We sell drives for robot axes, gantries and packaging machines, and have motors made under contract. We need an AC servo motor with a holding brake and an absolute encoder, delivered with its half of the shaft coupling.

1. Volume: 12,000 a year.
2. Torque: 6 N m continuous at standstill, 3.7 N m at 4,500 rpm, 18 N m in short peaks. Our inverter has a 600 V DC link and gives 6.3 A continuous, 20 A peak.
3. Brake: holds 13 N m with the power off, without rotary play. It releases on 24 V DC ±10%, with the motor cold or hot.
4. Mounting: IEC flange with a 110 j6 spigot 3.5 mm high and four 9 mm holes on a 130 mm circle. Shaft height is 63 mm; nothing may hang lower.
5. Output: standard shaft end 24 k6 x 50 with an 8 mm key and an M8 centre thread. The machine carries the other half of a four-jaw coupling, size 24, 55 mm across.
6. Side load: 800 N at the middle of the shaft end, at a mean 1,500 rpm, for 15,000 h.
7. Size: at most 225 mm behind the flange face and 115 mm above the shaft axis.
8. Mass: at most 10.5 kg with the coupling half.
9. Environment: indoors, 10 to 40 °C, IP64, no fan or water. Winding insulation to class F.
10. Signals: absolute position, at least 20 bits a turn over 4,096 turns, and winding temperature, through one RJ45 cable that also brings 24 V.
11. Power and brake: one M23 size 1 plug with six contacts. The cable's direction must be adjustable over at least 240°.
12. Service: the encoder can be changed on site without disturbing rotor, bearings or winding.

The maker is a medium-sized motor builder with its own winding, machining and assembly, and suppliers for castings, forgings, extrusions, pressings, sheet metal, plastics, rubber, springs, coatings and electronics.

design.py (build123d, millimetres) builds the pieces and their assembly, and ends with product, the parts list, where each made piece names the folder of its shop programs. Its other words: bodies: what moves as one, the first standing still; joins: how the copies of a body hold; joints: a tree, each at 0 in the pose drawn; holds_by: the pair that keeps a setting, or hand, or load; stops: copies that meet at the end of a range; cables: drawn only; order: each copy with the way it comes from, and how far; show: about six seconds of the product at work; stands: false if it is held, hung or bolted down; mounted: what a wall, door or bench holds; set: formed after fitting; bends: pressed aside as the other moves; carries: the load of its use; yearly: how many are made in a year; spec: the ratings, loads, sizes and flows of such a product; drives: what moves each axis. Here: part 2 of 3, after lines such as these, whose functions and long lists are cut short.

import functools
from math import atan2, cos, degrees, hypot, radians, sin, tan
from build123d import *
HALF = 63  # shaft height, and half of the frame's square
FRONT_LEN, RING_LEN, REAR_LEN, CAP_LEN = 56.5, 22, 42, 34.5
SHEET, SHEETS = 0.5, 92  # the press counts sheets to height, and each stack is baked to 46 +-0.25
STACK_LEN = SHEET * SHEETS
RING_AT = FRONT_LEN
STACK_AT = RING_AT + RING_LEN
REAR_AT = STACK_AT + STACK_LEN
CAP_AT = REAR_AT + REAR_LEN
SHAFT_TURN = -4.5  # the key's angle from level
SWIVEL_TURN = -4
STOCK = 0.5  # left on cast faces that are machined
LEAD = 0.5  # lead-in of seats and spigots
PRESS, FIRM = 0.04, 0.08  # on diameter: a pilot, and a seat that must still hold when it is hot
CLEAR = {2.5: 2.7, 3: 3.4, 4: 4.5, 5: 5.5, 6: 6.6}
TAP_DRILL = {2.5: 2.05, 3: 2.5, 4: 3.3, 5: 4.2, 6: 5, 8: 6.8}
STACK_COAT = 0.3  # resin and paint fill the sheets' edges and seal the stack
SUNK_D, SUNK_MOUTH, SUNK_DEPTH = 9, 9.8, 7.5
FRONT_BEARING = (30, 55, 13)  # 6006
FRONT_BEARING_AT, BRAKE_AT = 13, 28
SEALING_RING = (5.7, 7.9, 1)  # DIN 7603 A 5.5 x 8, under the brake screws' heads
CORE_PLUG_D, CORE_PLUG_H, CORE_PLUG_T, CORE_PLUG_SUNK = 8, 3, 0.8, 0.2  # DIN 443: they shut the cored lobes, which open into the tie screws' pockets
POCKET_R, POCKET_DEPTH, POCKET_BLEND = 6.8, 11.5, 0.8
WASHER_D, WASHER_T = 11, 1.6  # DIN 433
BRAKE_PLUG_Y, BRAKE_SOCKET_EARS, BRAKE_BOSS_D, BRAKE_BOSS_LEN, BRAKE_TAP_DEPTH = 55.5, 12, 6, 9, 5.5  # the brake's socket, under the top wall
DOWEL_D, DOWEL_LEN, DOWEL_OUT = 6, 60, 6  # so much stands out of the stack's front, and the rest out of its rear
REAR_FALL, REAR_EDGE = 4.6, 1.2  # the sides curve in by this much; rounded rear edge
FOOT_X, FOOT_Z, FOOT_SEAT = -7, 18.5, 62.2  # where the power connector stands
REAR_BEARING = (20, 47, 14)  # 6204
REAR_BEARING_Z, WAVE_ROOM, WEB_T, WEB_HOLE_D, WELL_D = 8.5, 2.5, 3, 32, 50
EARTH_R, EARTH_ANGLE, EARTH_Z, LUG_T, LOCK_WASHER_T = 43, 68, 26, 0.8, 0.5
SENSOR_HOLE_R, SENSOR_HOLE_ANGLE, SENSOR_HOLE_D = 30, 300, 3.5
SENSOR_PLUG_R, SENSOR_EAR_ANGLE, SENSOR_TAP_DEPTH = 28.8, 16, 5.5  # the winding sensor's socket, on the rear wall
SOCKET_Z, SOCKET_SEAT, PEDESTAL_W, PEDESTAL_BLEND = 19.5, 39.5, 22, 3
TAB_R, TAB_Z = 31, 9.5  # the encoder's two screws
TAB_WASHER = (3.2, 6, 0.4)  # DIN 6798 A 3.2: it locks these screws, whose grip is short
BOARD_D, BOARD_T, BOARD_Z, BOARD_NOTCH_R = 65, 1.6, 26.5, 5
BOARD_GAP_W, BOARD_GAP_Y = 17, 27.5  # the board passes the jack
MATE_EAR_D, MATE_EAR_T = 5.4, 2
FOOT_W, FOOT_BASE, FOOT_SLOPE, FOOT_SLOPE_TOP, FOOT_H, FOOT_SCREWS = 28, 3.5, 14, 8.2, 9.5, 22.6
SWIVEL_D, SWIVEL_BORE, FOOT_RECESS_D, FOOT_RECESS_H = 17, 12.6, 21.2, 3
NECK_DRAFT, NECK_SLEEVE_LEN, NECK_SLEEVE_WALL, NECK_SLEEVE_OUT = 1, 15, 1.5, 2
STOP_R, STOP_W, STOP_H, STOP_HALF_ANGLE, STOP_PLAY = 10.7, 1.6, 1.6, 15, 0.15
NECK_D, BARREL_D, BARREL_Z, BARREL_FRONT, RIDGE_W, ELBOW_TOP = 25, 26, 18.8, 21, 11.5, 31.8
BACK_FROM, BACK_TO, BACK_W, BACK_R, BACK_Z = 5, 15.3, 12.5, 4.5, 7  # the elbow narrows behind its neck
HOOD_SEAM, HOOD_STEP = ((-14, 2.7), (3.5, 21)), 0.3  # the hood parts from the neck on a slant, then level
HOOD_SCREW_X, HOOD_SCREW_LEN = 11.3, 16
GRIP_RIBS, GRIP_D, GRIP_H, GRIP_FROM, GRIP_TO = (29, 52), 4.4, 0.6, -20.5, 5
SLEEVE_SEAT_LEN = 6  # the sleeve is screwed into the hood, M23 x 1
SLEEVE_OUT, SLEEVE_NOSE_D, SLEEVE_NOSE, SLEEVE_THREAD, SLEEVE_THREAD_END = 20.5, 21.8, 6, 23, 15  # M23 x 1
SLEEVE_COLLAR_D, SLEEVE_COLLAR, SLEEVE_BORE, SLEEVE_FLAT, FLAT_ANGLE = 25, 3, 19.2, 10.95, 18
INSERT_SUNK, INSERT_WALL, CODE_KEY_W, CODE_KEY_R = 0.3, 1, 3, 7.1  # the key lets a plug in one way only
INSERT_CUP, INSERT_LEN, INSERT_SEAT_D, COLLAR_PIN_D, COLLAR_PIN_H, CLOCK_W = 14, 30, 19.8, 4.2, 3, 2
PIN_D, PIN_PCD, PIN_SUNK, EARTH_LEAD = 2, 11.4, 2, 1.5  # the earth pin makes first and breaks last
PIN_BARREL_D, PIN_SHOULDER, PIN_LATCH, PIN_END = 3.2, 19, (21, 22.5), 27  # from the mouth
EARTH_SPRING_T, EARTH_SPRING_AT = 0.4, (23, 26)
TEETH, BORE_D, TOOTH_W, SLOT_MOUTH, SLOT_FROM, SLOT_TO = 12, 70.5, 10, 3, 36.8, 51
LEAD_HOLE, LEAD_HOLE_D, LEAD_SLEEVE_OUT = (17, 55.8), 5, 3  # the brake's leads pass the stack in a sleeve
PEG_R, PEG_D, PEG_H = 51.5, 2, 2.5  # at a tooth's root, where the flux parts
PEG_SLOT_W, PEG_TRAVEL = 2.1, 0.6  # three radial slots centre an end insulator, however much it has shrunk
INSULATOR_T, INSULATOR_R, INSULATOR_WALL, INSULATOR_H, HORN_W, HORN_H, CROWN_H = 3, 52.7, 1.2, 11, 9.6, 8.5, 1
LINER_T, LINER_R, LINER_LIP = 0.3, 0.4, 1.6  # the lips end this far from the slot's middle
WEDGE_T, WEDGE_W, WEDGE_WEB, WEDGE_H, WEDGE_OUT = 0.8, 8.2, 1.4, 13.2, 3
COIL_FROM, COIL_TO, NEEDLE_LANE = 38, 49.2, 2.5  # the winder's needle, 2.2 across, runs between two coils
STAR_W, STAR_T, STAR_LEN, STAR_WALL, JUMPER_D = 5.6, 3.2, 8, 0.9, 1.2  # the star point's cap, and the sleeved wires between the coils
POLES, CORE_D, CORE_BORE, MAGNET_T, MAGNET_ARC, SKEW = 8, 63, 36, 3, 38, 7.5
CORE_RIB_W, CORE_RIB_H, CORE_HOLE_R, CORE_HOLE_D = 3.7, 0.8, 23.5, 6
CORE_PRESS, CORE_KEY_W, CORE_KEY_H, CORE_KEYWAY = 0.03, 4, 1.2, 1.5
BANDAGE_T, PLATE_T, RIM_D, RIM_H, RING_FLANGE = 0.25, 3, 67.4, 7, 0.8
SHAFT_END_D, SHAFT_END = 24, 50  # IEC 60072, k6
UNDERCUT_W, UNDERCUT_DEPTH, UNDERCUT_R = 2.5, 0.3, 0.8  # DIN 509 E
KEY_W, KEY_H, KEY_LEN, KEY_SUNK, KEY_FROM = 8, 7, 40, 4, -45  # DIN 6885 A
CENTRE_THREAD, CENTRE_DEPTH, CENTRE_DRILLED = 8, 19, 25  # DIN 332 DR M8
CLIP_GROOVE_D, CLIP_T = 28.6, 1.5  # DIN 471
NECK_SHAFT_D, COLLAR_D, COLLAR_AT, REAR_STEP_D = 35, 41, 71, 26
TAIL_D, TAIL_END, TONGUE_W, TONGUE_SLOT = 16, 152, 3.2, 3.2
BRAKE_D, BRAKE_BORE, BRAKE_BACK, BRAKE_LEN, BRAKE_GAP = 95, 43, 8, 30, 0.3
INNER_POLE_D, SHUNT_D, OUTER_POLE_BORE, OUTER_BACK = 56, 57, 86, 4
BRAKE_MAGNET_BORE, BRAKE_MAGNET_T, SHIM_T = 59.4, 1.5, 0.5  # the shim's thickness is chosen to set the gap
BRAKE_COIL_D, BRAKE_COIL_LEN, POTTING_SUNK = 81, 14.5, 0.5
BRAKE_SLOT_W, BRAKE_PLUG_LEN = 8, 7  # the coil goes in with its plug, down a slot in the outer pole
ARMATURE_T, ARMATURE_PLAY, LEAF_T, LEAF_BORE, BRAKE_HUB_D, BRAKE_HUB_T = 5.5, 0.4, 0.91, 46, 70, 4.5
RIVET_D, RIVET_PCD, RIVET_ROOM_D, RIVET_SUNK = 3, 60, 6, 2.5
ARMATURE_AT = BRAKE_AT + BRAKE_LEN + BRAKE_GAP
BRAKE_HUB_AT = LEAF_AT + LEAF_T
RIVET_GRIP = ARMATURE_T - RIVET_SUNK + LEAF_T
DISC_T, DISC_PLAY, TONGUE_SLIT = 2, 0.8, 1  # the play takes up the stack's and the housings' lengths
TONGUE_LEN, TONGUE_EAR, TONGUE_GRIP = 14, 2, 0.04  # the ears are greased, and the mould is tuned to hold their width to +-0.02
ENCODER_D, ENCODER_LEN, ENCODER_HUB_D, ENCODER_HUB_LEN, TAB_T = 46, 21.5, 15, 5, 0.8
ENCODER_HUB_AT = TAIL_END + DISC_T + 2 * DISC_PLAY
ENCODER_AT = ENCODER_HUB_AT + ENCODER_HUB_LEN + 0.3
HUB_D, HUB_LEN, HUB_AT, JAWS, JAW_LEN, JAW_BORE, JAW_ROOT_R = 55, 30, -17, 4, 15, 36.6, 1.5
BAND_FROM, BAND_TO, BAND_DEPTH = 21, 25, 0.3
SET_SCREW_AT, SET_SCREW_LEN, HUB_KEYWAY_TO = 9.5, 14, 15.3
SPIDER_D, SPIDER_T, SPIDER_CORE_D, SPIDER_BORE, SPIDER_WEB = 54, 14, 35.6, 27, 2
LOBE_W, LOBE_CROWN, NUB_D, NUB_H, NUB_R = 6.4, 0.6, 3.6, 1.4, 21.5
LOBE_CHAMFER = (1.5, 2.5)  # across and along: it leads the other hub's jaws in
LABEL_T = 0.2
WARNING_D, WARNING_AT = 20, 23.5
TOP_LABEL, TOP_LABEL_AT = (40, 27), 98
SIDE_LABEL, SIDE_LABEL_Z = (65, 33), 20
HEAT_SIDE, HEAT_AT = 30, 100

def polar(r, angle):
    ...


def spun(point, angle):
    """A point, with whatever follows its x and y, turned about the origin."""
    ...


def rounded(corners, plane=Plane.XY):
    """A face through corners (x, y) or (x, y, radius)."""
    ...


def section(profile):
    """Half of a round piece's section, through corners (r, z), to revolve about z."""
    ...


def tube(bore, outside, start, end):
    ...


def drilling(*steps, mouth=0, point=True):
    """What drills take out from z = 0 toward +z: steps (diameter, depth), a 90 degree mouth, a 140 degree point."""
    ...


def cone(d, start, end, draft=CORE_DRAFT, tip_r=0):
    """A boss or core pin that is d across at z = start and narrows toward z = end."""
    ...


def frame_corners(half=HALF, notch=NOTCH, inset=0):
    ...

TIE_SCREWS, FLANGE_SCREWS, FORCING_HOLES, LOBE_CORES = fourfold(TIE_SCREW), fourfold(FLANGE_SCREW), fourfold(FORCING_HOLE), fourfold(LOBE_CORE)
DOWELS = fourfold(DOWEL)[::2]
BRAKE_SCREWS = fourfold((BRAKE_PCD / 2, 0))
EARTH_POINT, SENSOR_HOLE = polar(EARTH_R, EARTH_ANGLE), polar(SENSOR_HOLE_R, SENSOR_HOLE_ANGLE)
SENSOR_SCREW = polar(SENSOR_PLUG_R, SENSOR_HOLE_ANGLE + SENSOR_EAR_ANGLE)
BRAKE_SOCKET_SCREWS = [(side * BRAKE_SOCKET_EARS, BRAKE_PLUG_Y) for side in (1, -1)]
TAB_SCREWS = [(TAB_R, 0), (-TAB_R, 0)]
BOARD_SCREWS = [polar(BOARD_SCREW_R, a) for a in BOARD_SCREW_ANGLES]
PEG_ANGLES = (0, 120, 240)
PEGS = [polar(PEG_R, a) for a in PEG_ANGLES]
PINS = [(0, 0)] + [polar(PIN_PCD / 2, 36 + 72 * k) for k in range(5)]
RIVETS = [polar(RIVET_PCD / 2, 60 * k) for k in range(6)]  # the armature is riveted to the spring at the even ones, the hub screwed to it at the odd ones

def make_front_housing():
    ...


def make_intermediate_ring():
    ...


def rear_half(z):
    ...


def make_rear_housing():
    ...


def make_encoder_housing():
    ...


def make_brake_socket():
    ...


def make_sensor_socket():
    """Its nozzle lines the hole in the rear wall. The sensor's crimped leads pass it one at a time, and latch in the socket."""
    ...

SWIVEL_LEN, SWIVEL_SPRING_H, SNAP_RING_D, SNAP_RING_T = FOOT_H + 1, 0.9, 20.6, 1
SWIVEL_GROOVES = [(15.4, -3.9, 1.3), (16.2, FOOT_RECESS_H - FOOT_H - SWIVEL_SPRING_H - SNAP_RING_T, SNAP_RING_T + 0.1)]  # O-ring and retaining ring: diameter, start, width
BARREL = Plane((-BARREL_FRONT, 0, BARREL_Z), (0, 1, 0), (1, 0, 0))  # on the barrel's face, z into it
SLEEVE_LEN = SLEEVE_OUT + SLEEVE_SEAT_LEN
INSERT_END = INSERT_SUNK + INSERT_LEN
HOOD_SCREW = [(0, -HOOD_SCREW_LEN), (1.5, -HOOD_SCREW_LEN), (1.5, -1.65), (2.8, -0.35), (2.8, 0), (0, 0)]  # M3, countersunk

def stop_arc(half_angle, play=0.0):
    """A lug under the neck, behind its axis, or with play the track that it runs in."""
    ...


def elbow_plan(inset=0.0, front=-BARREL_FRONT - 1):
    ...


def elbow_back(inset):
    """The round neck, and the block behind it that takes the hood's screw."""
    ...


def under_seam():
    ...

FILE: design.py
@functools.cache
def elbow_room():
    """Along the barrel and up the neck, with the hole for the hood's screw."""
    with BuildPart(mode=Mode.PRIVATE) as barrel:
        depth = BARREL_FRONT + HOOD_SCREW_X - 3.5
        step = INSERT_END - SLEEVE_OUT
        revolve(section([(0, 0), (SLEEVE_THREAD / 2, 0), (SLEEVE_THREAD / 2, SLEEVE_SEAT_LEN), (INSERT_SEAT_D / 2, SLEEVE_SEAT_LEN), (INSERT_SEAT_D / 2, step), (INSERT_SEAT_D / 2 - 1, step),
                         (INSERT_SEAT_D / 2 - 1, depth, 7), (0, depth)]), Axis.Z)
    with BuildPart() as room:
        add(barrel.part.moved(BARREL.location))
        add(cone(SWIVEL_BORE, -SWIVEL_LEN, BARREL_Z - 2, NECK_DRAFT))
        with Locations((HOOD_SCREW_X, 0, ELBOW_TOP)):
            add(make_hood_screw(False))
    return room.part


def make_connector_neck():
    """Its spigot turns in the foot; a disc spring draws its shoulder down with 700 N, which holds 3 N m and lifts at 8.7."""
    with BuildPart() as neck:
        add(elbow_back(HOOD_STEP))
        add(under_seam(), mode=Mode.INTERSECT)
        revolve(tube(0, SWIVEL_D - 0.06, -SWIVEL_LEN, 0), Axis.Z)
        add(stop_arc(STOP_HALF_ANGLE))
        for d, start, width in SWIVEL_GROOVES:
            revolve(tube(d, SWIVEL_D + 1, start, start + width), Axis.Z, mode=Mode.SUBTRACT)
        add(elbow_room(), mode=Mode.SUBTRACT)
    return neck.part


def make_connector_hood():
    """With its screw out it slides off the insert, so that the contacts are wired and changed in the open."""
    top, r = ELBOW_TOP - BARREL_Z, BARREL_D / 2
    with BuildPart(mode=Mode.PRIVATE) as rib:
        revolve(section([(0, 0), (GRIP_D / 2, 0, 1.5), (GRIP_D / 2, GRIP_TO - GRIP_FROM, 2), (0, GRIP_TO - GRIP_FROM)]), Axis.Z)
    with BuildPart() as hood:
        with BuildSketch(BARREL):
            Circle(r)
            add(rounded([(RIDGE_W / 2 + 3, 6), (RIDGE_W / 2, top, 1.5), (-RIDGE_W / 2, top, 1.5), (-RIDGE_W / 2 - 3, 6)]))
        extrude(amount=BARREL_FRONT + BACK_TO + 1)
        with Locations([BARREL * Pos(*polar(r + GRIP_H - GRIP_D / 2, b), BARREL_FRONT + GRIP_FROM) for a in GRIP_RIBS for b in (a, 180 - a)]):
            add(rib.part)
        extrude(elbow_plan(), ELBOW_TOP + 1, mode=Mode.INTERSECT)
        with BuildPart():
            add(elbow_back(0))
            split(bisect_by=Plane.XY.offset(BARREL_Z), keep=Keep.BOTTOM)
        add(under_seam(), mode=Mode.SUBTRACT)
        add(elbow_room(), mode=Mode.SUBTRACT)
        with Locations(BARREL * Pos(0, INSERT_SEAT_D / 2, SLEEVE_SEAT_LEN)):  # clocks the insert
            Box(CLOCK_W, 2, INSERT_END - SLEEVE_LEN, align=(Align.CENTER, Align.CENTER, Align.MIN))
    return hood.part


def make_hood_screw(recess=True):
    with BuildPart() as screw:
        revolve(section(HOOD_SCREW), Axis.Z)
        if recess:
            with BuildSketch():
                RegularPolygon(1, 6, major_radius=False)
            extrude(amount=-1.4, mode=Mode.SUBTRACT)
    return screw.part


def make_neck_sleeve():
    """Squeezed into the neck, it holds the six leads together and keeps them off the turning edge."""
    start = -SWIVEL_LEN - NECK_SLEEVE_OUT
    d = SWIVEL_BORE + 2 * NECK_SLEEVE_OUT * tan(radians(NECK_DRAFT))
    with BuildPart() as sleeve:
        add(cone(d, start, start + NECK_SLEEVE_LEN, NECK_DRAFT))
        add(cone(d - 2 * NECK_SLEEVE_WALL, start, start + NECK_SLEEVE_LEN, NECK_DRAFT), mode=Mode.SUBTRACT)
    return sleeve.part


# Sleeve, insert, pins and earth spring are built with z from the mouth inward.
def make_connector_sleeve():
    collar, seat = SLEEVE_OUT - SLEEVE_COLLAR, INSERT_SUNK + INSERT_CUP
    with BuildPart() as sleeve:
        revolve(section([(SLEEVE_NOSE_D / 2 - 0.2, 0), (SLEEVE_NOSE_D / 2, 0.2), (SLEEVE_NOSE_D / 2, SLEEVE_NOSE), (SLEEVE_THREAD / 2, SLEEVE_NOSE + 0.6), (SLEEVE_THREAD / 2, collar),
                         (SLEEVE_COLLAR_D / 2 - 0.5, collar), (SLEEVE_COLLAR_D / 2, collar + 0.5), (SLEEVE_COLLAR_D / 2, SLEEVE_OUT), (SLEEVE_THREAD / 2, SLEEVE_OUT), (SLEEVE_THREAD / 2, SLEEVE_LEN),
                         (INSERT_SEAT_D / 2, SLEEVE_LEN), (INSERT_SEAT_D / 2, seat), (SLEEVE_BORE / 2, seat), (SLEEVE_BORE / 2, INSERT_SUNK), (SLEEVE_BORE / 2 + INSERT_SUNK, 0)]), Axis.Z)
        revolve(tube(SLEEVE_THREAD - 1.6, SLEEVE_COLLAR_D, SLEEVE_THREAD_END, collar), Axis.Z, mode=Mode.SUBTRACT)
        with BuildSketch():  # flats for a quick-lock plug
            with PolarLocations(SLEEVE_FLAT + 1, 3, FLAT_ANGLE):
                Rectangle(2, 12)
        extrude(amount=SLEEVE_THREAD_END + 1, mode=Mode.SUBTRACT)
    return sleeve.part


def make_contact_pin(lead=0.0):
    """The insert latches in its groove, and holds it both ways."""
    pin, barrel = PIN_D / 2, PIN_BARREL_D / 2
    with BuildPart() as contact:
        revolve(section([(0, PIN_SUNK - lead), (pin, PIN_SUNK - lead, 0.9), (pin, PIN_SHOULDER), (barrel, PIN_SHOULDER), (barrel, PIN_LATCH[0]), (pin, PIN_LATCH[0]), (pin, PIN_LATCH[1]),
                         (barrel, PIN_LATCH[1]), (barrel, PIN_END), (0, PIN_END)]), Axis.Z)
    return contact.part


def make_earth_spring():
    """Bonds the earth pin to the sleeve, and so the whole shell and the cable's screen."""
    with BuildPart() as spring:
        with BuildSketch(Plane.XY.offset(EARTH_SPRING_AT[0])):
            Circle(INSERT_SEAT_D / 2)
            Circle(INSERT_SEAT_D / 2 - EARTH_SPRING_T, mode=Mode.SUBTRACT)
            Rectangle(INSERT_SEAT_D, 5, align=(Align.MIN, Align.CENTER), mode=Mode.INTERSECT)
            Rectangle(INSERT_SEAT_D / 2 - EARTH_SPRING_T / 2, EARTH_SPRING_T, align=(Align.MIN, Align.CENTER))
            Circle(PIN_BARREL_D / 2 + EARTH_SPRING_T)
            Circle(PIN_BARREL_D / 2, mode=Mode.SUBTRACT)
        extrude(amount=EARTH_SPRING_AT[1] - EARTH_SPRING_AT[0])
    return spring.part


def make_connector_insert():
    """It lies between a step in the sleeve and one in the hood. A collar round each pin gives 10 mm of creepage in front, a chamber round each crimp as much behind."""
    cup, rim, face = SLEEVE_BORE / 2 - 0.05, INSERT_SEAT_D / 2, INSERT_SUNK + INSERT_CUP
    floor = face + COLLAR_PIN_H
    with BuildPart() as insert:
        revolve(section([(cup - INSERT_WALL, INSERT_SUNK), (cup, INSERT_SUNK), (cup, face), (rim, face), (rim, INSERT_END), (0, INSERT_END), (0, floor), (cup - INSERT_WALL, floor)]), Axis.Z)
        with BuildSketch(Plane.XY.offset(INSERT_SUNK)), Locations((CODE_KEY_R, 0)):
            RectangleRounded(cup - CODE_KEY_R - 0.2, CODE_KEY_W, 0.4, align=(Align.MIN, Align.CENTER))
        extrude(amount=floor - INSERT_SUNK)
        with Locations(PINS):
            add(cone(COLLAR_PIN_D, floor, face))
            add(cone(PIN_BARREL_D + 0.2, INSERT_END, PIN_LATCH[1], 0), mode=Mode.SUBTRACT)
            add(make_contact_pin(), mode=Mode.SUBTRACT)
        add(make_earth_spring(), mode=Mode.SUBTRACT)
        with Locations((0, rim, SLEEVE_LEN)):
            Box(CLOCK_W + 0.1, 2.1, INSERT_END - SLEEVE_LEN, align=(Align.CENTER, Align.CENTER, Align.MIN), mode=Mode.SUBTRACT)
    return insert.part


# ================================================================ jaw coupling
# The hub's z runs from its back toward the jaws; its keyway lies at +x, its set screw at -x.
HUB_OUTSIDE = [(HUB_D / 2 - LEAD, 0), (HUB_D / 2, LEAD), (HUB_D / 2, BAND_FROM), (HUB_D / 2 - BAND_DEPTH, BAND_FROM), (HUB_D / 2 - BAND_DEPTH, BAND_TO), (HUB_D / 2, BAND_TO),
               (HUB_D / 2, HUB_LEN + JAW_LEN - LEAD), (HUB_D / 2 - LEAD, HUB_LEN + JAW_LEN)]
HUB_INSIDE = [(JAW_BORE / 2 + LEAD, HUB_LEN + JAW_LEN), (JAW_BORE / 2, HUB_LEN + JAW_LEN - LEAD), (JAW_BORE / 2, HUB_LEN), (SHAFT_END_D / 2 + 0.01, HUB_LEN), (SHAFT_END_D / 2 + 0.01, LEAD), (SHAFT_END_D / 2 + 0.01 + LEAD, 0)]
LOBE_ANGLE = 180 / JAWS / 2


def lobe_flank(side, play=0.0):
    """Three points of a lobe's crowned flank, from the core outward, for a lobe along x."""
    inner, outer = SPIDER_CORE_D / 2 - 1.5, HUB_D / 2 + 1
    w = LOBE_W / 2 + play
    return [(inner, side * (w - 0.2)), ((inner + outer) / 2, side * (w + LOBE_CROWN)), (outer, side * (w - 0.2))]


def jaw_gap():
    """The gap between two jaws, which takes two lobes and a jaw of the other hub."""
    low, high = [spun(p, -LOBE_ANGLE) for p in lobe_flank(-1)], [spun(p, LOBE_ANGLE) for p in lobe_flank(1)]
    with BuildSketch(Plane.XY.offset(HUB_LEN)) as gap:
        with BuildLine():
            ThreePointArc(*low)
            Polyline(low[-1], (HUB_D, 0), high[-1])
            ThreePointArc(*high)
            Line(high[0], low[0])
        make_face()
    return gap.sketch


def make_jaw_hub():
    with BuildPart() as gap:
        extrude(jaw_gap(), JAW_LEN, (0, 0, 1))
        fillet(gap.edges().group_by(Axis.Z)[0].filter_by(GeomType.CIRCLE), JAW_ROOT_R)
    with BuildPart() as hub:
        revolve(section(HUB_OUTSIDE + HUB_INSIDE), Axis.Z)
        with PolarLocations(0, JAWS):
            add(gap.part, mode=Mode.SUBTRACT)
        Box(HUB_KEYWAY_TO, KEY_W, HUB_LEN, align=(Align.MIN, Align.CENTER, Align.MIN), mode=Mode.SUBTRACT)
        with Locations(Location((-HUB_D / 2, 0, SET_SCREW_AT), (0, 90, 0))):
            add(drilling((5, HUB_D / 2 - 9), mouth=6), mode=Mode.SUBTRACT)
    return hub.part


def spider_star(play, z):
    """The spider's section at z, where its lobes stand proud of the jaws' flanks by play."""
    core, low, high = SPIDER_CORE_D / 2 - z * tan(radians(1)), lobe_flank(-1, play), lobe_flank(1, play)
    with BuildSketch() as lobe:
        with BuildLine():
            ThreePointArc(*low)
            Line(low[-1], high[-1])
            ThreePointArc(*high)
            Line(high[0], low[0])
        make_face()
    with BuildSketch(Plane.XY.offset(z)) as star:
        with PolarLocations(0, 2 * JAWS):
            add(lobe.sketch)
        Circle(core)
        fillet([v for v in star.vertices() if hypot(v.X, v.Y) < core + 0.1], 0.5)
    return star.sketch


def make_spider():
    """Drafted both ways from its middle; the lobes stand a little proud of the jaws' flanks, and so run without backlash."""
    half, (across, along) = SPIDER_T / 2, LOBE_CHAMFER
    with BuildPart() as spider:
        loft([spider_star(0.1, 0), spider_star(0.02, half - along), spider_star(0.02 - across, half)], ruled=True)
        mirror(about=Plane.XY)
        tip, bore = SPIDER_D / 2, SPIDER_BORE / 2
        side = [(tip - 0.15, half - 1.6), (tip - 1.8, half), (bore + 0.5, half), (bore, half - 0.5), (bore - 0.2, SPIDER_WEB / 2), (0, SPIDER_WEB / 2)]
        revolve(section([(tip, 0), *side, *[(r, -z) for r, z in side[::-1]]]), Axis.Z, mode=Mode.INTERSECT)
        for way in (1, -1):  # spacers, on every other lobe
            with PolarLocations(NUB_R, JAWS, (way - 1) * LOBE_ANGLE):
                add(cone(NUB_D, way * half, way * (half + NUB_H), 15))
    return spider.part


# ================================================================ stator
TOOTH_ANGLE = 360 / TEETH
SLOT_ANGLES = [TOOTH_ANGLE * (k + 0.5) for k in range(TEETH)]
LINER_LEN = STACK_LEN + 2 * INSULATOR_T
COIL_GAP = NEEDLE_LANE / 2 / cos(radians(TOOTH_ANGLE / 2))


def slot_half(p, inset=0.0):
    """Half of a slot's width, p from the axis; the teeth have parallel flanks."""
    return p * tan(radians(TOOTH_ANGLE / 2)) - (TOOTH_W / 2 + inset) / cos(radians(TOOTH_ANGLE / 2))


SLOT = [(BORE_D / 2 - 2, SLOT_MOUTH / 2, 0.4), (SLOT_FROM, SLOT_MOUTH / 2), (SLOT_FROM, slot_half(SLOT_FROM), 0.25), (SLOT_TO, slot_half(SLOT_TO), 0.6)]
SLOT = [(p, -q, *r) for p, q, *r in SLOT] + SLOT[::-1]
STATOR_HOLES = [(CLEAR[6], p) for p in TIE_SCREWS] + [(DOWEL_D - 0.02, p) for p in DOWELS] + [(LEAD_HOLE_D, LEAD_HOLE)]


def make_stator_sheet():
    """The dowels are pressed through shaved holes in the stack, and earth each sheet by its bare edge."""
    with BuildPart() as sheet:
        with BuildSketch():
            add(rounded(frame_corners(inset=STACK_COAT)))
            Circle(BORE_D / 2, mode=Mode.SUBTRACT)
            with PolarLocations(0, TEETH, SLOT_ANGLES[0]):
                add(rounded(SLOT), mode=Mode.SUBTRACT)
            for d, point in STATOR_HOLES:
                with Locations(point):
                    Circle(d / 2, mode=Mode.SUBTRACT)
            with PolarLocations(PEG_R, len(PEG_ANGLES)):
                SlotCenterToCenter(PEG_TRAVEL, PEG_SLOT_W, mode=Mode.SUBTRACT)
        extrude(amount=SHEET)
    return sheet.part


def make_stack_coat():
    with BuildPart() as coat:
        with BuildSketch():
            add(rounded(frame_corners()))
            add(rounded(frame_corners(inset=STACK_COAT)), mode=Mode.SUBTRACT)
        extrude(amount=STACK_LEN)
    return coat.part


def make_end_insulator():
    """Lies on the stack at z = 0: a rim, and on each tooth a crown and a horn that guide the wire."""
    lean = INSULATOR_H * tan(radians(0.6))
    with BuildPart() as insulator:
        with BuildSketch():
            Circle(INSULATOR_R)
            Circle(BORE_D / 2 + 0.5, mode=Mode.SUBTRACT)
            with PolarLocations(0, TEETH, SLOT_ANGLES[0]):
                add(rounded(SLOT), mode=Mode.SUBTRACT)
        extrude(amount=INSULATOR_T)
        inner = INSULATOR_R - INSULATOR_WALL
        revolve(section([(inner, INSULATOR_T), (INSULATOR_R, INSULATOR_T), (INSULATOR_R - lean, INSULATOR_H), (inner + lean, INSULATOR_H)]), Axis.Z)
        with BuildSketch(Plane.XY.offset(INSULATOR_T)):
            with PolarLocations(COIL_FROM - 1, TEETH):
                RectangleRounded(1.6, HORN_W, 0.4)
        extrude(amount=HORN_H - INSULATOR_T, taper=1)
        with BuildSketch(Plane.XY.offset(INSULATOR_T)):
            with PolarLocations((COIL_FROM + COIL_TO) / 2 + 0.5, TEETH), Locations((0, TOOTH_W / 2 - 2.3), (0, 2.3 - TOOTH_W / 2)):
                RectangleRounded(COIL_TO - COIL_FROM - 1, 1.8, 0.5)
        extrude(amount=CROWN_H, taper=5)
        with Locations(PEGS):
            add(cone(PEG_D, 0, -PEG_H, 2))
    return insulator.part


def liner_corners(inset):
    """From one lip round the slot to the other."""
    top, bottom, r = SLOT_FROM + inset, SLOT_TO - inset, LINER_R + LINER_T - inset
    side = [(bottom, slot_half(bottom, inset), r), (top, slot_half(top, inset), r), (top, LINER_LIP)]
    return [(p, -q, *r) for p, q, *r in side[::-1]] + side


def make_slot_liner():
    """Its lips lie under the teeth's tips, and the wedge on them: 4 mm of creepage from wire to iron, and 3.3 at the stack's ends."""
    with BuildPart() as liner:
        extrude(rounded(liner_corners(0) + liner_corners(LINER_T)[::-1]), LINER_LEN)
    return liner.part


WEDGE_LEN = LINER_LEN + 2 * WEDGE_OUT


def make_slot_wedge():
    """Its flange shuts the slot, and its web stands in the needle's lane between the coils of two phases."""
    with BuildPart() as wedge:
        with BuildSketch():
            RectangleRounded(WEDGE_LEN, WEDGE_W, 3)
        extrude(amount=WEDGE_T)
        with BuildSketch(Plane.XY.offset(WEDGE_T)):
            SlotOverall(WEDGE_LEN - 1, WEDGE_WEB)
        extrude(amount=WEDGE_H - WEDGE_T, taper=0.6)
    return wedge.part


COIL_IN = (TOOTH_W / 2 + LINER_T, STACK_LEN / 2 + INSULATOR_T + CROWN_H)


def coil_build(r):
    """How thick the coil is wound, r from the axis: it fills its side of the slot up to the needle's lane."""
    return r * tan(radians(TOOTH_ANGLE / 2)) - COIL_GAP - COIL_IN[0]


def make_coil():
    """44 turns on the tooth along x, 49% copper in its 57 mm2: 62 V at 1000 rpm, 0.69 ohm, 6.1 N m at 6.3 A and 18 at 19.5.
    Drawn as one body"""
    with BuildPart() as coil:
        with BuildSketch(Plane.YZ.offset(COIL_TO)):
            build = coil_build(COIL_TO)
            RectangleRounded(2 * (COIL_IN[0] + build), 2 * (COIL_IN[1] + build), CROWN_H + build)
        extrude(amount=COIL_FROM - COIL_TO, taper=TOOTH_ANGLE / 2)
        with BuildSketch(Plane.YZ):
            RectangleRounded(2 * COIL_IN[0], 2 * COIL_IN[1], CROWN_H)
        extrude(amount=COIL_TO, mode=Mode.SUBTRACT)
    return coil.part


def make_lead_sleeve():
    """Lines the hole through the stack, and stands out at both ends."""
    with BuildPart() as sleeve:
        revolve(tube(LEAD_HOLE_D - 1, LEAD_HOLE_D + FIRM, -LEAD_SLEEVE_OUT, STACK_LEN + LEAD_SLEEVE_OUT), Axis.Z)
    return sleeve.part


def make_temperature_sensor():
    with BuildPart() as sensor:
        with BuildSketch():
            RectangleRounded(5, 8, 1)
        extrude(amount=1.6)
    return sensor.part


def make_star_point():
    """The crimp presses the cap flat. It lies on a coil's end, where the impregnating resin bonds it."""
    with BuildPart() as cap:
        with BuildSketch():
            RectangleRounded(STAR_W, STAR_T, STAR_WALL)
        extrude(amount=STAR_LEN)
        with BuildSketch():
            SlotOverall(STAR_W - 2 * STAR_WALL, STAR_T - 2 * STAR_WALL)
        extrude(amount=STAR_LEN / 2, mode=Mode.SUBTRACT)
    return cap.part


def make_earth_lug():
    with BuildPart() as lug:
        with BuildSketch():
            Circle(4)
            with Locations((5, 0)):
                Rectangle(10, 3.6)
            Circle(2.15, mode=Mode.SUBTRACT)
        extrude(amount=LUG_T)
        with BuildSketch(Plane.YZ.offset(6)):
            with Locations((0, 1.9)):
                Circle(1.9)
        extrude(amount=5)
    return lug.part


# ================================================================ shaft and rotor
REAR_BEARING_AT = REAR_AT + REAR_BEARING_Z
FRONT_SHOULDER, PLATE_AT, HUB_SEAT_AT = FRONT_BEARING_AT + FRONT_BEARING[2], STACK_AT - PLATE_T, ARMATURE_AT - 0.5
SEAT_R, JOURNAL_R, REAR_JOURNAL_R = (CORE_BORE + FIRM) / 2, FRONT_BEARING[0] / 2 + 0.005, REAR_BEARING[0] / 2 + 0.005
SHAFT_FRONT = [(SHAFT_END_D / 2 - 1, -SHAFT_END), (SHAFT_END_D / 2, 1 - SHAFT_END), (SHAFT_END_D / 2, 0, 0.8), (JOURNAL_R - 1, 0), (JOURNAL_R, 1.5), (JOURNAL_R, FRONT_SHOULDER),
               (NECK_SHAFT_D / 2, FRONT_SHOULDER), (NECK_SHAFT_D / 2, HUB_SEAT_AT - 1.5), (SEAT_R, HUB_SEAT_AT), (SEAT_R, COLLAR_AT), (COLLAR_D / 2, COLLAR_AT), (COLLAR_D / 2, PLATE_AT)]

SHAFT_REAR = [(TAIL_D / 2 - LEAD, TAIL_END), (TAIL_D / 2, TAIL_END - LEAD), (TAIL_D / 2, REAR_BEARING_AT + REAR_BEARING[2] + 1), (REAR_JOURNAL_R - 0.4, REAR_BEARING_AT + REAR_BEARING[2] + 1),
              (REAR_JOURNAL_R, REAR_BEARING_AT + REAR_BEARING[2]), (REAR_JOURNAL_R, REAR_BEARING_AT), (REAR_STEP_D / 2, REAR_BEARING_AT), (REAR_STEP_D / 2, REAR_AT + PLATE_T + 2),
              (SEAT_R - LEAD, REAR_AT + PLATE_T + 2), (SEAT_R, REAR_AT + PLATE_T + 0.5), (SEAT_R, PLATE_AT), (COLLAR_D / 2, PLATE_AT)]
UNDERCUT = [(SHAFT_END_D / 2, -UNDERCUT_W), (SHAFT_END_D / 2 - UNDERCUT_DEPTH, UNDERCUT_DEPTH / tan(radians(15)) - UNDERCUT_W), (SHAFT_END_D / 2 - UNDERCUT_DEPTH, 0, UNDERCUT_R)]
CLIP_GROOVE_W, CENTRE_MOUTH = CLIP_T + 0.1, 11
CORE_KEYWAY_FROM, CORE_KEYWAY_TO = STACK_AT - CORE_KEY_W / 2, REAR_AT + PLATE_T + 2


def make_shaft():
    with BuildPart() as shaft:
        revolve(section([(0, -SHAFT_END), *SHAFT_FRONT[:2], *UNDERCUT, *SHAFT_FRONT[3:], *SHAFT_REAR[-2::-1], (0, TAIL_END)]), Axis.Z)
        revolve(tube(CLIP_GROOVE_D, COLLAR_D, FRONT_BEARING_AT - CLIP_GROOVE_W, FRONT_BEARING_AT), Axis.Z, mode=Mode.SUBTRACT)
        with Locations((0, 0, -SHAFT_END)):
            add(drilling((CENTRE_THREAD, CENTRE_DEPTH), (TAP_DRILL[CENTRE_THREAD], CENTRE_DRILLED), mouth=CENTRE_MOUTH), mode=Mode.SUBTRACT)
        with BuildSketch(Plane.YZ.offset(SHAFT_END_D / 2 - KEY_SUNK)):
            with Locations((0, KEY_FROM + KEY_LEN / 2)):
                SlotOverall(KEY_LEN, KEY_W, rotation=90)
        extrude(amount=KEY_H, mode=Mode.SUBTRACT)
        with BuildSketch(Plane.YZ.offset(SEAT_R - CORE_KEYWAY)):  # clocks the two packs of the core, and runs out at the rear
            with Locations((0, (CORE_KEYWAY_FROM + CORE_KEYWAY_TO + CORE_KEY_W) / 2)):
                SlotOverall(CORE_KEYWAY_TO + CORE_KEY_W - CORE_KEYWAY_FROM, CORE_KEY_W, rotation=90)
        extrude(amount=2 * CORE_KEYWAY, mode=Mode.SUBTRACT)
        with Locations((0, 0, TAIL_END)):  # drives the encoder's coupling
            Box(2 * TAIL_D, TONGUE_W, 2 * TONGUE_SLOT, mode=Mode.SUBTRACT)
    return shaft.part


RIB_ANGLES = [360 / POLES * (k + 0.5) for k in range(POLES)]
CORE_HOLES = [polar(CORE_HOLE_R, 360 / POLES * k) for k in range(POLES)]


def make_rotor_sheet():
    """Half of them are baked to a pack, whose shaved bore grips the shaft. The tab lies half of the skew off a pole, so that the second pack, turned over, stands the whole skew from the first."""
    with BuildPart() as sheet:
        with BuildSketch():
            Circle(CORE_D / 2)
            with PolarLocations(CORE_D / 2, POLES, RIB_ANGLES[0]):  # ribs that space the magnets
                RectangleRounded(2 * CORE_RIB_H, CORE_RIB_W, 0.3)
            Circle(SEAT_R - CORE_PRESS / 2, mode=Mode.SUBTRACT)
            with PolarLocations(SEAT_R, 1, SKEW / 2):
                RectangleRounded(2 * CORE_KEY_H, CORE_KEY_W - 0.06, 0.3)
            with Locations(CORE_HOLES):
                Circle(CORE_HOLE_D / 2, mode=Mode.SUBTRACT)
        extrude(amount=SHEET)
    return sheet.part


MAGNET_R = CORE_D / 2 + MAGNET_T


def make_magnet():
    with BuildPart() as magnet:
        revolve(tube(CORE_D + 0.04, 2 * MAGNET_R, 0, STACK_LEN / 2).rotate(Axis.Z, -MAGNET_ARC / 2), Axis.Z, MAGNET_ARC)
    return magnet.part


# An end plate's z runs from the core outward.
RIM_LIP_R, RIM_BORE_R = RIM_D / 2 + BANDAGE_T, CORE_D / 2
PLATE_OUTSIDE = [(MAGNET_R, 0), (MAGNET_R, 1), (RIM_D / 2, PLATE_T), (RIM_D / 2, RIM_H - 1.6), (RIM_LIP_R, RIM_H - 1), (RIM_LIP_R, RIM_H - 0.3), (RIM_LIP_R - 0.3, RIM_H)]
PLATE_INSIDE = [(RIM_BORE_R, RIM_H), (RIM_BORE_R, PLATE_T, 0.8), (CORE_BORE / 2, PLATE_T), (CORE_BORE / 2, 0.4), (CORE_BORE / 2 + 0.4, 0)]
RING_FROM = PLATE_T + 0.3
RING_INSIDE = [(RIM_LIP_R - FIRM / 2 + 0.2, RING_FROM), (RIM_LIP_R - FIRM / 2, RING_FROM + 0.3), (RIM_LIP_R - FIRM / 2, RIM_H), (RIM_BORE_R, RIM_H), (RIM_BORE_R, RIM_H + RING_FLANGE)]


def make_end_plate():
    with BuildPart() as plate:
        revolve(section(PLATE_OUTSIDE + PLATE_INSIDE), Axis.Z)
    return plate.part


def make_bandage_ring():
    with BuildPart() as ring:
        revolve(section([*RING_INSIDE, (MAGNET_R + BANDAGE_T, RIM_H + RING_FLANGE), (MAGNET_R + BANDAGE_T, RING_FROM)]), Axis.Z)
    return ring.part


def make_bandage():
    """Its edges neck down onto the end plates' rims."""
    end = [(r, STACK_LEN / 2 + z) for r, z in PLATE_OUTSIDE[1:4]]
    inside = [(r, -z) for r, z in end[::-1]] + end
    with BuildPart() as bandage:
        revolve(section(inside + [(r + BANDAGE_T, z) for r, z in inside[::-1]]), Axis.Z)
    return bandage.part


# ================================================================ brake
NOSE_H = BRAKE_AT - FRONT_SHOULDER
OUTER_POLE_AT = BRAKE_BACK + BRAKE_MAGNET_T
OUTER_POLE_LEN = BRAKE_LEN - OUTER_POLE_AT
BRAKE_SLOT_AT = BRAKE_AT + OUTER_POLE_AT + OUTER_BACK
NOSE_R, POLE_SEAT_R = FRONT_BEARING[1] / 2 - 0.03, (INNER_POLE_D + PRESS) / 2
INNER_POLE_NOSE = [(NOSE_R - 0.3, -NOSE_H), (NOSE_R, 0.3 - NOSE_H), (NOSE_R, 0), (BRAKE_D / 2, 0)]
INNER_POLE_SLEEVE = [(POLE_SEAT_R - 0.3, BRAKE_LEN), (POLE_SEAT_R, BRAKE_LEN - 0.5), (POLE_SEAT_R, BRAKE_BACK), (BRAKE_D / 2, BRAKE_BACK)]
NOSE_BORE = 49


def make_inner_pole():
    """Its nose centres it in the bearing's seat and holds the outer ring."""
    with BuildPart() as pole:
        revolve(section([*INNER_POLE_NOSE, *INNER_POLE_SLEEVE[::-1], (BRAKE_BORE / 2, BRAKE_LEN), (BRAKE_BORE / 2, 0), (NOSE_BORE / 2, 0), (NOSE_BORE / 2, -NOSE_H)]), Axis.Z)
        with Locations(BRAKE_SCREWS):
            add(drilling((5, BRAKE_BACK), point=False), mode=Mode.SUBTRACT)
    return pole.part


OUTER_POLE_SEAT = [(SHUNT_D / 2 + 0.3, 0), (SHUNT_D / 2, 0.3), (SHUNT_D / 2, OUTER_BACK)]


def make_outer_pole():
    with BuildPart() as pole:
        revolve(section([*OUTER_POLE_SEAT, (OUTER_POLE_BORE / 2, OUTER_BACK), (OUTER_POLE_BORE / 2, OUTER_POLE_LEN), (BRAKE_D / 2, OUTER_POLE_LEN), (BRAKE_D / 2, 0)]), Axis.Z)
        with Locations((0, 0, OUTER_BACK)):
            Box(BRAKE_SLOT_W, BRAKE_D, OUTER_POLE_LEN, align=(Align.CENTER, Align.MIN, Align.MIN), mode=Mode.SUBTRACT)
    return pole.part


CENTRING_LEN = BRAKE_MAGNET_T + OUTER_BACK
CENTRING_OUTSIDE = [((SHUNT_D + PRESS) / 2 - 0.15, CENTRING_LEN), ((SHUNT_D + PRESS) / 2, CENTRING_LEN - 0.5), ((SHUNT_D + PRESS) / 2, BRAKE_MAGNET_T - 0.2),
                    (BRAKE_MAGNET_BORE / 2 - 0.15, BRAKE_MAGNET_T - 0.2), (BRAKE_MAGNET_BORE / 2 - 0.15, 0)]


def make_centring_ring():
    """Brass: its collar centres the magnet, and its wall is the gap between the poles."""
    with BuildPart() as ring:
        revolve(section([*CENTRING_OUTSIDE, (INNER_POLE_D / 2, 0), (INNER_POLE_D / 2, CENTRING_LEN)]), Axis.Z)
    return ring.part


def make_ring(bore, outside, length):
    with BuildPart() as ring:
        revolve(tube(bore, outside, 0, length), Axis.Z)
    return ring.part


def make_brake_magnet():
    return make_ring(BRAKE_MAGNET_BORE, BRAKE_D - 1, BRAKE_MAGNET_T)


def make_brake_coil():
    """31 layers of 32 turns, 0.4 wire, 29.2 ohms, drawn as one body"""
    return make_ring(INNER_POLE_D + 0.2, BRAKE_COIL_D, BRAKE_COIL_LEN)


def make_brake_potting():
    """Fills the room round the coil, with its splices, and the slot behind the plug."""
    top = OUTER_POLE_LEN - OUTER_BACK - POTTING_SUNK
    with BuildPart() as potting:
        with BuildSketch():
            Circle(BRAKE_D / 2)
            Rectangle(BRAKE_SLOT_W, BRAKE_D, align=(Align.CENTER, Align.MIN), mode=Mode.INTERSECT)
            Circle(OUTER_POLE_BORE / 2)
            Circle(POLE_SEAT_R, mode=Mode.SUBTRACT)
        extrude(amount=top)
        revolve(tube(0, BRAKE_COIL_D, 0, BRAKE_COIL_LEN), Axis.Z, mode=Mode.SUBTRACT)
        with Locations((0, OUTER_POLE_BORE / 2 - 1, 0)):
            Box(BRAKE_SLOT_W, BRAKE_D, BRAKE_PLUG_LEN, align=(Align.CENTER, Align.MIN, Align.MIN), mode=Mode.SUBTRACT)
    return potting.part


ARMATURE_BORE = BRAKE_BORE + ARMATURE_PLAY  # the spring centres it, clear of the hub's nose, which the press fit swells by 0.05


def make_armature():
    """Its friction face is z = 0."""
    with BuildPart() as armature:
        revolve(tube(ARMATURE_BORE, BRAKE_D, 0, ARMATURE_T), Axis.Z)
        with Locations(RIVETS[::2]):
            add(drilling((RIVET_ROOM_D, RIVET_SUNK), (RIVET_D + 0.1, ARMATURE_T)), mode=Mode.SUBTRACT)
        with Locations(RIVETS[1::2]):
            add(drilling((RIVET_ROOM_D, ARMATURE_T)), mode=Mode.SUBTRACT)
    return armature.part


def make_brake_spring():
    with BuildPart() as spring:
        with BuildSketch():
            Circle(BRAKE_HUB_D / 2)
            Circle(LEAF_BORE / 2, mode=Mode.SUBTRACT)
            with Locations(RIVETS):
                Circle(RIVET_D / 2 + 0.05, mode=Mode.SUBTRACT)
        extrude(amount=LEAF_T)
    return spring.part


# The hub's flange starts at z = 0; its nose reaches forward through the armature.
HUB_NOSE, HUB_BACK, HUB_BORE_R = -ARMATURE_T, COLLAR_AT - SHIM_T - BRAKE_HUB_AT, SEAT_R - 0.03
BRAKE_HUB_FRONT = [(BRAKE_BORE / 2 - LEAD, HUB_NOSE), (BRAKE_BORE / 2, HUB_NOSE + LEAD), (BRAKE_BORE / 2, 0), (BRAKE_HUB_D / 2, 0)]
BRAKE_HUB_BORE = [(HUB_BORE_R + LEAD, HUB_BACK), (HUB_BORE_R, HUB_BACK - LEAD), (HUB_BORE_R, HUB_NOSE)]


def make_brake_hub():
    with BuildPart() as hub:
        revolve(section([*BRAKE_HUB_FRONT, (BRAKE_HUB_D / 2, BRAKE_HUB_T), (BRAKE_BORE / 2 + 1, BRAKE_HUB_T), (BRAKE_BORE / 2 + 1, HUB_BACK), *BRAKE_HUB_BORE]), Axis.Z)
        with Locations(RIVETS[::2]):
            add(drilling((RIVET_ROOM_D, BRAKE_HUB_T), point=False), mode=Mode.SUBTRACT)
        with Locations(RIVETS[1::2]):
            add(drilling((3, BRAKE_HUB_T), point=False), mode=Mode.SUBTRACT)
    return hub.part


# ================================================================ encoder
def make_coupling_disc():
    """A cross coupling: one tongue for the shaft, one across it for the encoder. Each is a pair of ears at either end, which spring lightly against the slot's flanks."""
    sides = ((-1, 0), (1, 90))
    with BuildPart() as disc:
        Cylinder(TAIL_D / 2, DISC_T)
        for way, turn in sides:
            with BuildSketch(Plane.XY.offset(way * DISC_T / 2)):
                RectangleRounded(TONGUE_LEN, TONGUE_W + TONGUE_GRIP, 0.5, rotation=turn)
                Rectangle(TAIL_D, TONGUE_SLIT, rotation=turn, mode=Mode.SUBTRACT)
            extrude(amount=way * (TONGUE_SLOT - 0.2))
        tips = disc.edges().group_by(Axis.Z)
        chamfer([edge for edge in tips[0] + tips[-1] if TONGUE_SLIT < hypot(edge.center().X, edge.center().Y) < TONGUE_W], 0.3)
        for way, turn in sides:  # leaves the ears
            with BuildSketch(Plane.XY.offset(way * DISC_T / 2)):
                Rectangle(TONGUE_LEN - 2 * TONGUE_EAR, 2 * TONGUE_W, rotation=turn)
            extrude(amount=way * TONGUE_SLOT, mode=Mode.SUBTRACT)
    return disc.part


TAB_AT = CAP_AT + TAB_Z - TAB_T
CODE_DISC_Z, SCANNER_Z, ENCODER_SHAFT_D = 10, 12.5, 8


def make_encoder_body():
    with BuildPart() as body:
        r = ENCODER_D / 2
        revolve(section([(ENCODER_SHAFT_D / 2 + 0.03, 0), (r, 0, 1), (r, ENCODER_LEN, 1), (0, ENCODER_LEN), (0, ENCODER_LEN - 1), (r - 1.5, ENCODER_LEN - 1), (r - 1.5, 3), (8, 3),
                         (8, CODE_DISC_Z - 1.5), (ENCODER_SHAFT_D / 2 + 0.03, CODE_DISC_Z - 1.5)]), Axis.Z)
        with BuildSketch(Plane.XY.offset(TAB_AT - ENCODER_AT)):  # spring tabs
            RectangleRounded(2 * TAB_R + 6, 13, 2)
            Circle(r - 0.5, mode=Mode.SUBTRACT)
            with Locations(TAB_SCREWS):
                Circle(CLEAR[3] / 2, mode=Mode.SUBTRACT)
        extrude(amount=TAB_T)
        with Locations((0, -8, ENCODER_LEN + 1)):  # keyed socket
            Box(11, 4, 2)
    return body.part


def make_encoder_shaft():
    start = ENCODER_HUB_AT - ENCODER_AT
    with BuildPart() as shaft:
        r = ENCODER_SHAFT_D / 2
        revolve(section([(0, start), (ENCODER_HUB_D / 2, start), (ENCODER_HUB_D / 2, -0.3), (r, -0.3), (r, CODE_DISC_Z - 1.3), (7, CODE_DISC_Z - 1.3), (7, CODE_DISC_Z), (r, CODE_DISC_Z), (r, SCANNER_Z + 3), (0, SCANNER_Z + 3)]), Axis.Z)
        with Locations((0, 0, start)):
            Box(TONGUE_W, 2 * ENCODER_HUB_D, 2 * TONGUE_SLOT, mode=Mode.SUBTRACT)
    return shaft.part


def make_code_disc():
    return make_ring(ENCODER_SHAFT_D, ENCODER_D - 7, 1)


def make_scanning_board():
    return make_ring(ENCODER_SHAFT_D + 4, ENCODER_D - 3, BOARD_T)


def make_interface_board():
    with BuildPart() as board:
        with BuildSketch():
            Circle(BOARD_D / 2)
            with PolarLocations(TAB_R + 3, 2):  # passes the encoder's bosses
                SlotOverall(2 * BOARD_NOTCH_R + 6, 2 * BOARD_NOTCH_R, mode=Mode.SUBTRACT)
            with Locations(BOARD_SCREWS):
                Circle(CLEAR[2.5] / 2, mode=Mode.SUBTRACT)
            with Locations((0, BOARD_GAP_Y)):
                RectangleRounded(BOARD_GAP_W, BOARD_D / 2, 1, align=(Align.CENTER, Align.MIN), mode=Mode.SUBTRACT)
        extrude(amount=BOARD_T)
    return board.part


# ================================================================ labels
HEAT_CORNERS = [(*polar(HEAT_SIDE / 2 / cos(radians(30)), a), 1.5) for a in (0, 120, 240)]
SIDE_CHORD = [(rear_half(z), z) for z in (SIDE_LABEL_Z - SIDE_LABEL[1] / 2, SIDE_LABEL_Z, SIDE_LABEL_Z + SIDE_LABEL[1] / 2)]
SIDE_LABEL_R = (REAR_LEN + 2 * STOCK) ** 2 / (2 * REAR_FALL) * 1.02
SIDE_LABEL_LEAN = (SIDE_CHORD[0][0] - SIDE_CHORD[2][0]) / SIDE_LABEL[1]


def make_warning_label():
    with BuildPart() as label:
        with BuildSketch():
            Circle(WARNING_D / 2)
        extrude(amount=LABEL_T)
    return label.part


def make_rating_label():
    with BuildPart() as label:
        with BuildSketch():
            RectangleRounded(TOP_LABEL[1], TOP_LABEL[0], 1.5)
        extrude(amount=LABEL_T)
    return label.part


def make_heat_label():
    with BuildPart() as label:
        extrude(rounded(HEAT_CORNERS), LABEL_T)
    return label.part


def make_side_label():
    """The spare rating label follows the rear housing's curve."""
    with BuildPart() as label:
        with BuildSketch(Plane.XZ):
            with Locations((0, -SIDE_LABEL_R)):
                Circle(SIDE_LABEL_R + LABEL_T)
                Circle(SIDE_LABEL_R, mode=Mode.SUBTRACT)
        extrude(amount=SIDE_LABEL[0], both=True)
        with BuildSketch():
            RectangleRounded(SIDE_LABEL[1], SIDE_LABEL[0], 1.5)
        extrude(amount=5, both=True, mode=Mode.INTERSECT)
    return label.part


# ================================================================ standard parts
CAP_HEADS = {2.5: (4.5, 2), 3: (5.5, 2.5), 4: (7, 3), 5: (8.5, 4), 6: (10, 5)}  # ISO 4762: head, key


def shank(d, length):
    tip = min(0.12 * d, 0.6)
    return [(0, -length), (d / 2 - tip, -length), (d / 2, tip - length), (d / 2, 0)]


def make_cap_screw(d, length):
    head, key = CAP_HEADS[d]
    with BuildPart() as screw:
        revolve(section([*shank(d, length), (head / 2, 0), (head / 2, 0.9 * d), (0.45 * head, d), (0, d)]), Axis.Z)
        with BuildSketch(Plane.XY.offset(d)):
            RegularPolygon(key / 2, 6, major_radius=False)
        extrude(amount=-0.55 * d, mode=Mode.SUBTRACT)
    return screw.part


def make_set_screw():
    with BuildPart() as screw:
        revolve(section([*shank(5, SET_SCREW_LEN), (0, 0)]), Axis.Z)
        with BuildSketch():
            RegularPolygon(1.25, 6, major_radius=False)
        extrude(amount=-3, mode=Mode.SUBTRACT)
    return screw.part


def make_pin(d, length):
    with BuildPart() as pin:
        c = d / 10
        revolve(section([(0, 0), (d / 2 - c, 0), (d / 2, c), (d / 2, length - c), (d / 2 - c, length), (0, length)]), Axis.Z)
    return pin.part


def make_rivet(grip):
    with BuildPart() as rivet:
        revolve(section([(0, -grip - 1.8), (2.6, -grip - 1.8, 1.7), (2.6, -grip), (RIVET_D / 2, -grip), (RIVET_D / 2, 0), (2.6, 0), (2.6, 1.8, 1.7), (0, 1.8)]), Axis.Z)
    return rivet.part


def make_core_plug():
    """A cup; its closed face is z = 0."""
    r = (CORE_PLUG_D + FIRM) / 2
    with BuildPart() as plug:
        revolve(section([(0, 0), (r, 0, 0.4), (r, -CORE_PLUG_H), (r - CORE_PLUG_T, -CORE_PLUG_H), (r - CORE_PLUG_T, -CORE_PLUG_T), (0, -CORE_PLUG_T)]), Axis.Z)
    return plug.part


def make_key():
    with BuildPart() as key:
        with BuildSketch():
            SlotOverall(KEY_LEN, KEY_W)
        extrude(amount=KEY_H)
    return key.part


def make_circlip(bore, outside, t, lugs):
    with BuildPart() as clip:
        with BuildSketch():
            Circle(outside / 2)
            if lugs:
                with Locations([(outside / 2, side * 3) for side in (1, -1)]):
                    Circle(2.3)
                    Circle(1, mode=Mode.SUBTRACT)
            Circle(bore / 2, mode=Mode.SUBTRACT)
            Rectangle(outside, 1.2, align=(Align.MIN, Align.CENTER), mode=Mode.SUBTRACT)
        extrude(amount=t)
    return clip.part


def make_o_ring(bore, cord):
    with BuildPart() as ring:
        Torus((bore + cord) / 2, cord / 2)
    return ring.part


def raceway(bearing):
    """Radius of the balls' circle and of a ball, and half of the gap between the rings."""
    height = (bearing[1] - bearing[0]) / 2
    return bearing[0] / 2 + height / 2, 0.29 * height, 0.18 * height


def make_inner_ring(bearing):
    pitch, ball, gap = raceway(bearing)
    with BuildPart() as ring:
        revolve(tube(bearing[0], 2 * (pitch - gap), 0, bearing[2]), Axis.Z)
        with Locations((0, 0, bearing[2] / 2)):
            Torus(pitch, ball + 0.03, mode=Mode.SUBTRACT)
    return ring.part


def make_outer_ring(bearing):
    """With its seals, and its balls drawn as one ring"""
    pitch, ball, gap = raceway(bearing)
    width = bearing[2]
    with BuildPart() as ring:
        revolve(tube(2 * (pitch + gap), bearing[1], 0, width), Axis.Z)
        for z in (0.3, width - 1.3):
            revolve(tube(2 * (pitch - gap + 0.04), 2 * (pitch + gap), z, z + 1), Axis.Z)
        with Locations((0, 0, width / 2)):
            Torus(pitch, ball)
    return ring.part


# ================================================================ places
FRAME = Plane((0, 0, HALF), (0, 1, 0), (1, 0, 0)).location
ROTOR = FRAME * Rot(0, 0, SHAFT_TURN)
FLIP = Rot(180, 0, 0)
FOOT = Pos(REAR_AT + FOOT_Z, FOOT_X, HALF + FOOT_SEAT)
ELBOW = FOOT * Location((0, 0, FOOT_H), (0, 0, SWIVEL_TURN))
MOUTH = ELBOW * BARREL.location * Pos(0, 0, -SLEEVE_OUT)
BOARD = FRAME * Location((0, 0, CAP_AT + BOARD_Z + BOARD_T), (0, 180, 0))
SOCKET = Pos(CAP_AT + SOCKET_Z, 0, HALF + SOCKET_SEAT)
JAW_HUB = ROTOR * Pos(0, 0, HUB_AT) * FLIP
STACK_MID = STACK_AT + STACK_LEN / 2
MAGNETS = [(row, 360 / POLES * k + SKEW * (row - 0.5)) for row in range(2) for k in range(POLES)]
SENSOR_COIL, SENSOR_R = 9, 45.3
STAR_COIL, STAR_R = 2, 42
PHASE_R, JUMPER_AT = (40, 43.5, 47), REAR_AT + 14.5
JACK_PLUG, ENCODER_PLUG, PLUG_H = (0, 19), (9.5, -23.5), 4.3  # keyed sockets on the board
SENSOR_PLUG = polar(SENSOR_PLUG_R, 180 - SENSOR_HOLE_ANGLE)


def at(station, point=(0, 0), turn=0, frame=FRAME):
    return frame * Location((*point, station), (0, 0, turn))


def turning(station, point=(0, 0), turn=0):
    return at(station, point, turn, ROTOR)


def coil_end(r):
    """The station of a coil's rear end, r from the axis."""
    return STACK_MID + COIL_IN[1] + coil_build(r)


def coil_face(k, r):
    """A place on the sloping rear end of coil k."""
    return at(0, turn=TOOTH_ANGLE * k) * Location((r, 0, coil_end(r)), (0, -TOOTH_ANGLE / 2, 0))


SENSOR = coil_face(SENSOR_COIL, SENSOR_R)
STAR = coil_face(STAR_COIL, STAR_R) * Location((0, -STAR_LEN / 2, STAR_T / 2), (-90, 0, 0))
BRAKE_SOCKET, BRAKE_PLUG = [at(station, (0, BRAKE_PLUG_Y)) * Rot(0, 180, 0) for station in (RING_AT, BRAKE_SLOT_AT)]
SENSOR_SOCKET = at(CAP_AT, polar(SENSOR_PLUG_R, SENSOR_HOLE_ANGLE), SENSOR_HOLE_ANGLE + 90)
ROTOR_PACKS = turning(STACK_AT, turn=-SKEW / 2), turning(REAR_AT, turn=SKEW / 2) * FLIP
LUG = at(REAR_AT + EARTH_Z, EARTH_POINT, 180) * FLIP

if __name__ == "__main__":
    stator_sheet, rotor_sheet, magnet, coil = make_stator_sheet(), make_rotor_sheet(), make_magnet(), make_coil()
    insulator, liner, wedge = make_end_insulator(), make_slot_liner(), make_slot_wedge()
    end_plate, bandage_ring, contact = make_end_plate(), make_bandage_ring(), make_contact_pin()
    tie_screw, flange_screw, brake_screw, cap_screw = make_cap_screw(6, 70), make_cap_screw(5, 60), make_cap_screw(5, 25), make_cap_screw(4, 14)
    tab_screw, board_screw, foot_screw, socket_screw = make_cap_screw(3, 6), make_cap_screw(2.5, 5), make_cap_screw(3, 8), make_cap_screw(2.5, 6)
    washer, sealing_ring, dowel = make_ring(6.4, WASHER_D, WASHER_T), make_ring(*SEALING_RING), make_pin(DOWEL_D, DOWEL_LEN)
    rivet, hub_screw, core_plug, tab_washer = make_rivet(RIVET_GRIP), make_cap_screw(3, 5), make_core_plug(), make_ring(*TAB_WASHER)
    assembly = Compound(children=[
        at(0) * make_front_housing(),  # Front housing-1
        *[at(FRONT_LEN - CORE_PLUG_SUNK, p) * core_plug for p in LOBE_CORES],  # Core plug
        at(RING_AT) * make_intermediate_ring(),  # Intermediate ring-1
        at(REAR_AT) * make_rear_housing(),  # Rear housing-1
        at(CAP_AT) * make_encoder_housing(),  # Encoder housing-1
        *[at(STACK_AT + SHEET * k) * stator_sheet for k in range(SHEETS)],  # Stator sheet
        at(STACK_AT) * make_stack_coat(),  # Stack coat-1
        at(STACK_AT) * FLIP * insulator,  # End insulator-1
        at(REAR_AT) * insulator,  # End insulator-2
        *[at(STACK_AT - INSULATOR_T, turn=a) * liner for a in SLOT_ANGLES],  # Slot liner
        *[at(STACK_MID, turn=a) * Location((SLOT_FROM + LINER_T, 0, 0), (0, 90, 0)) * wedge for a in SLOT_ANGLES],  # Slot wedge
        *[at(STACK_MID, turn=TOOTH_ANGLE * k) * coil for k in range(TEETH)],  # Coil
        at(STACK_AT, LEAD_HOLE) * make_lead_sleeve(),  # Lead sleeve-1
        SENSOR_SOCKET * make_sensor_socket(),  # Sensor socket-1
        at(CAP_AT + MATE_EAR_T, SENSOR_SCREW) * socket_screw,  # Sensor screw-1
        BRAKE_SOCKET * make_brake_socket(),  # Brake socket-1
        *[at(RING_AT - MATE_EAR_T, p) * FLIP * socket_screw for p in BRAKE_SOCKET_SCREWS],  # Socket screw
        SENSOR * make_temperature_sensor(),  # Temperature sensor-1
        STAR * make_star_point(),  # Star point-1
        *[at(STACK_AT - DOWEL_OUT, p) * dowel for p in DOWELS],  # Dowel
        *[at(RING_AT + POCKET_DEPTH - WASHER_T, p) * washer for p in TIE_SCREWS],  # Tie washer
        *[at(RING_AT + POCKET_DEPTH - WASHER_T, p) * FLIP * tie_screw for p in TIE_SCREWS],  # Tie screw
        *[at(SUNK_DEPTH, p) * FLIP * flange_screw for p in FLANGE_SCREWS],  # Flange screw
        turning(0) * make_shaft(),  # Shaft-1
        *[pack * Pos(0, 0, SHEET * k) * rotor_sheet for pack in ROTOR_PACKS for k in range(SHEETS // 2)],  # Rotor sheet
        *[turning(STACK_AT + row * STACK_LEN / 2, turn=a) * magnet for row, a in MAGNETS],  # Magnet
        turning(STACK_AT) * FLIP * end_plate,  # End plate-1
        turning(REAR_AT) * end_plate,  # End plate-2
        turning(STACK_MID) * make_bandage(),  # Bandage-1
        turning(STACK_AT) * FLIP * bandage_ring,  # Bandage ring-1
        turning(REAR_AT) * bandage_ring,  # Bandage ring-2
        turning(FRONT_BEARING_AT) * make_inner_ring(FRONT_BEARING),  # Front bearing inner-1
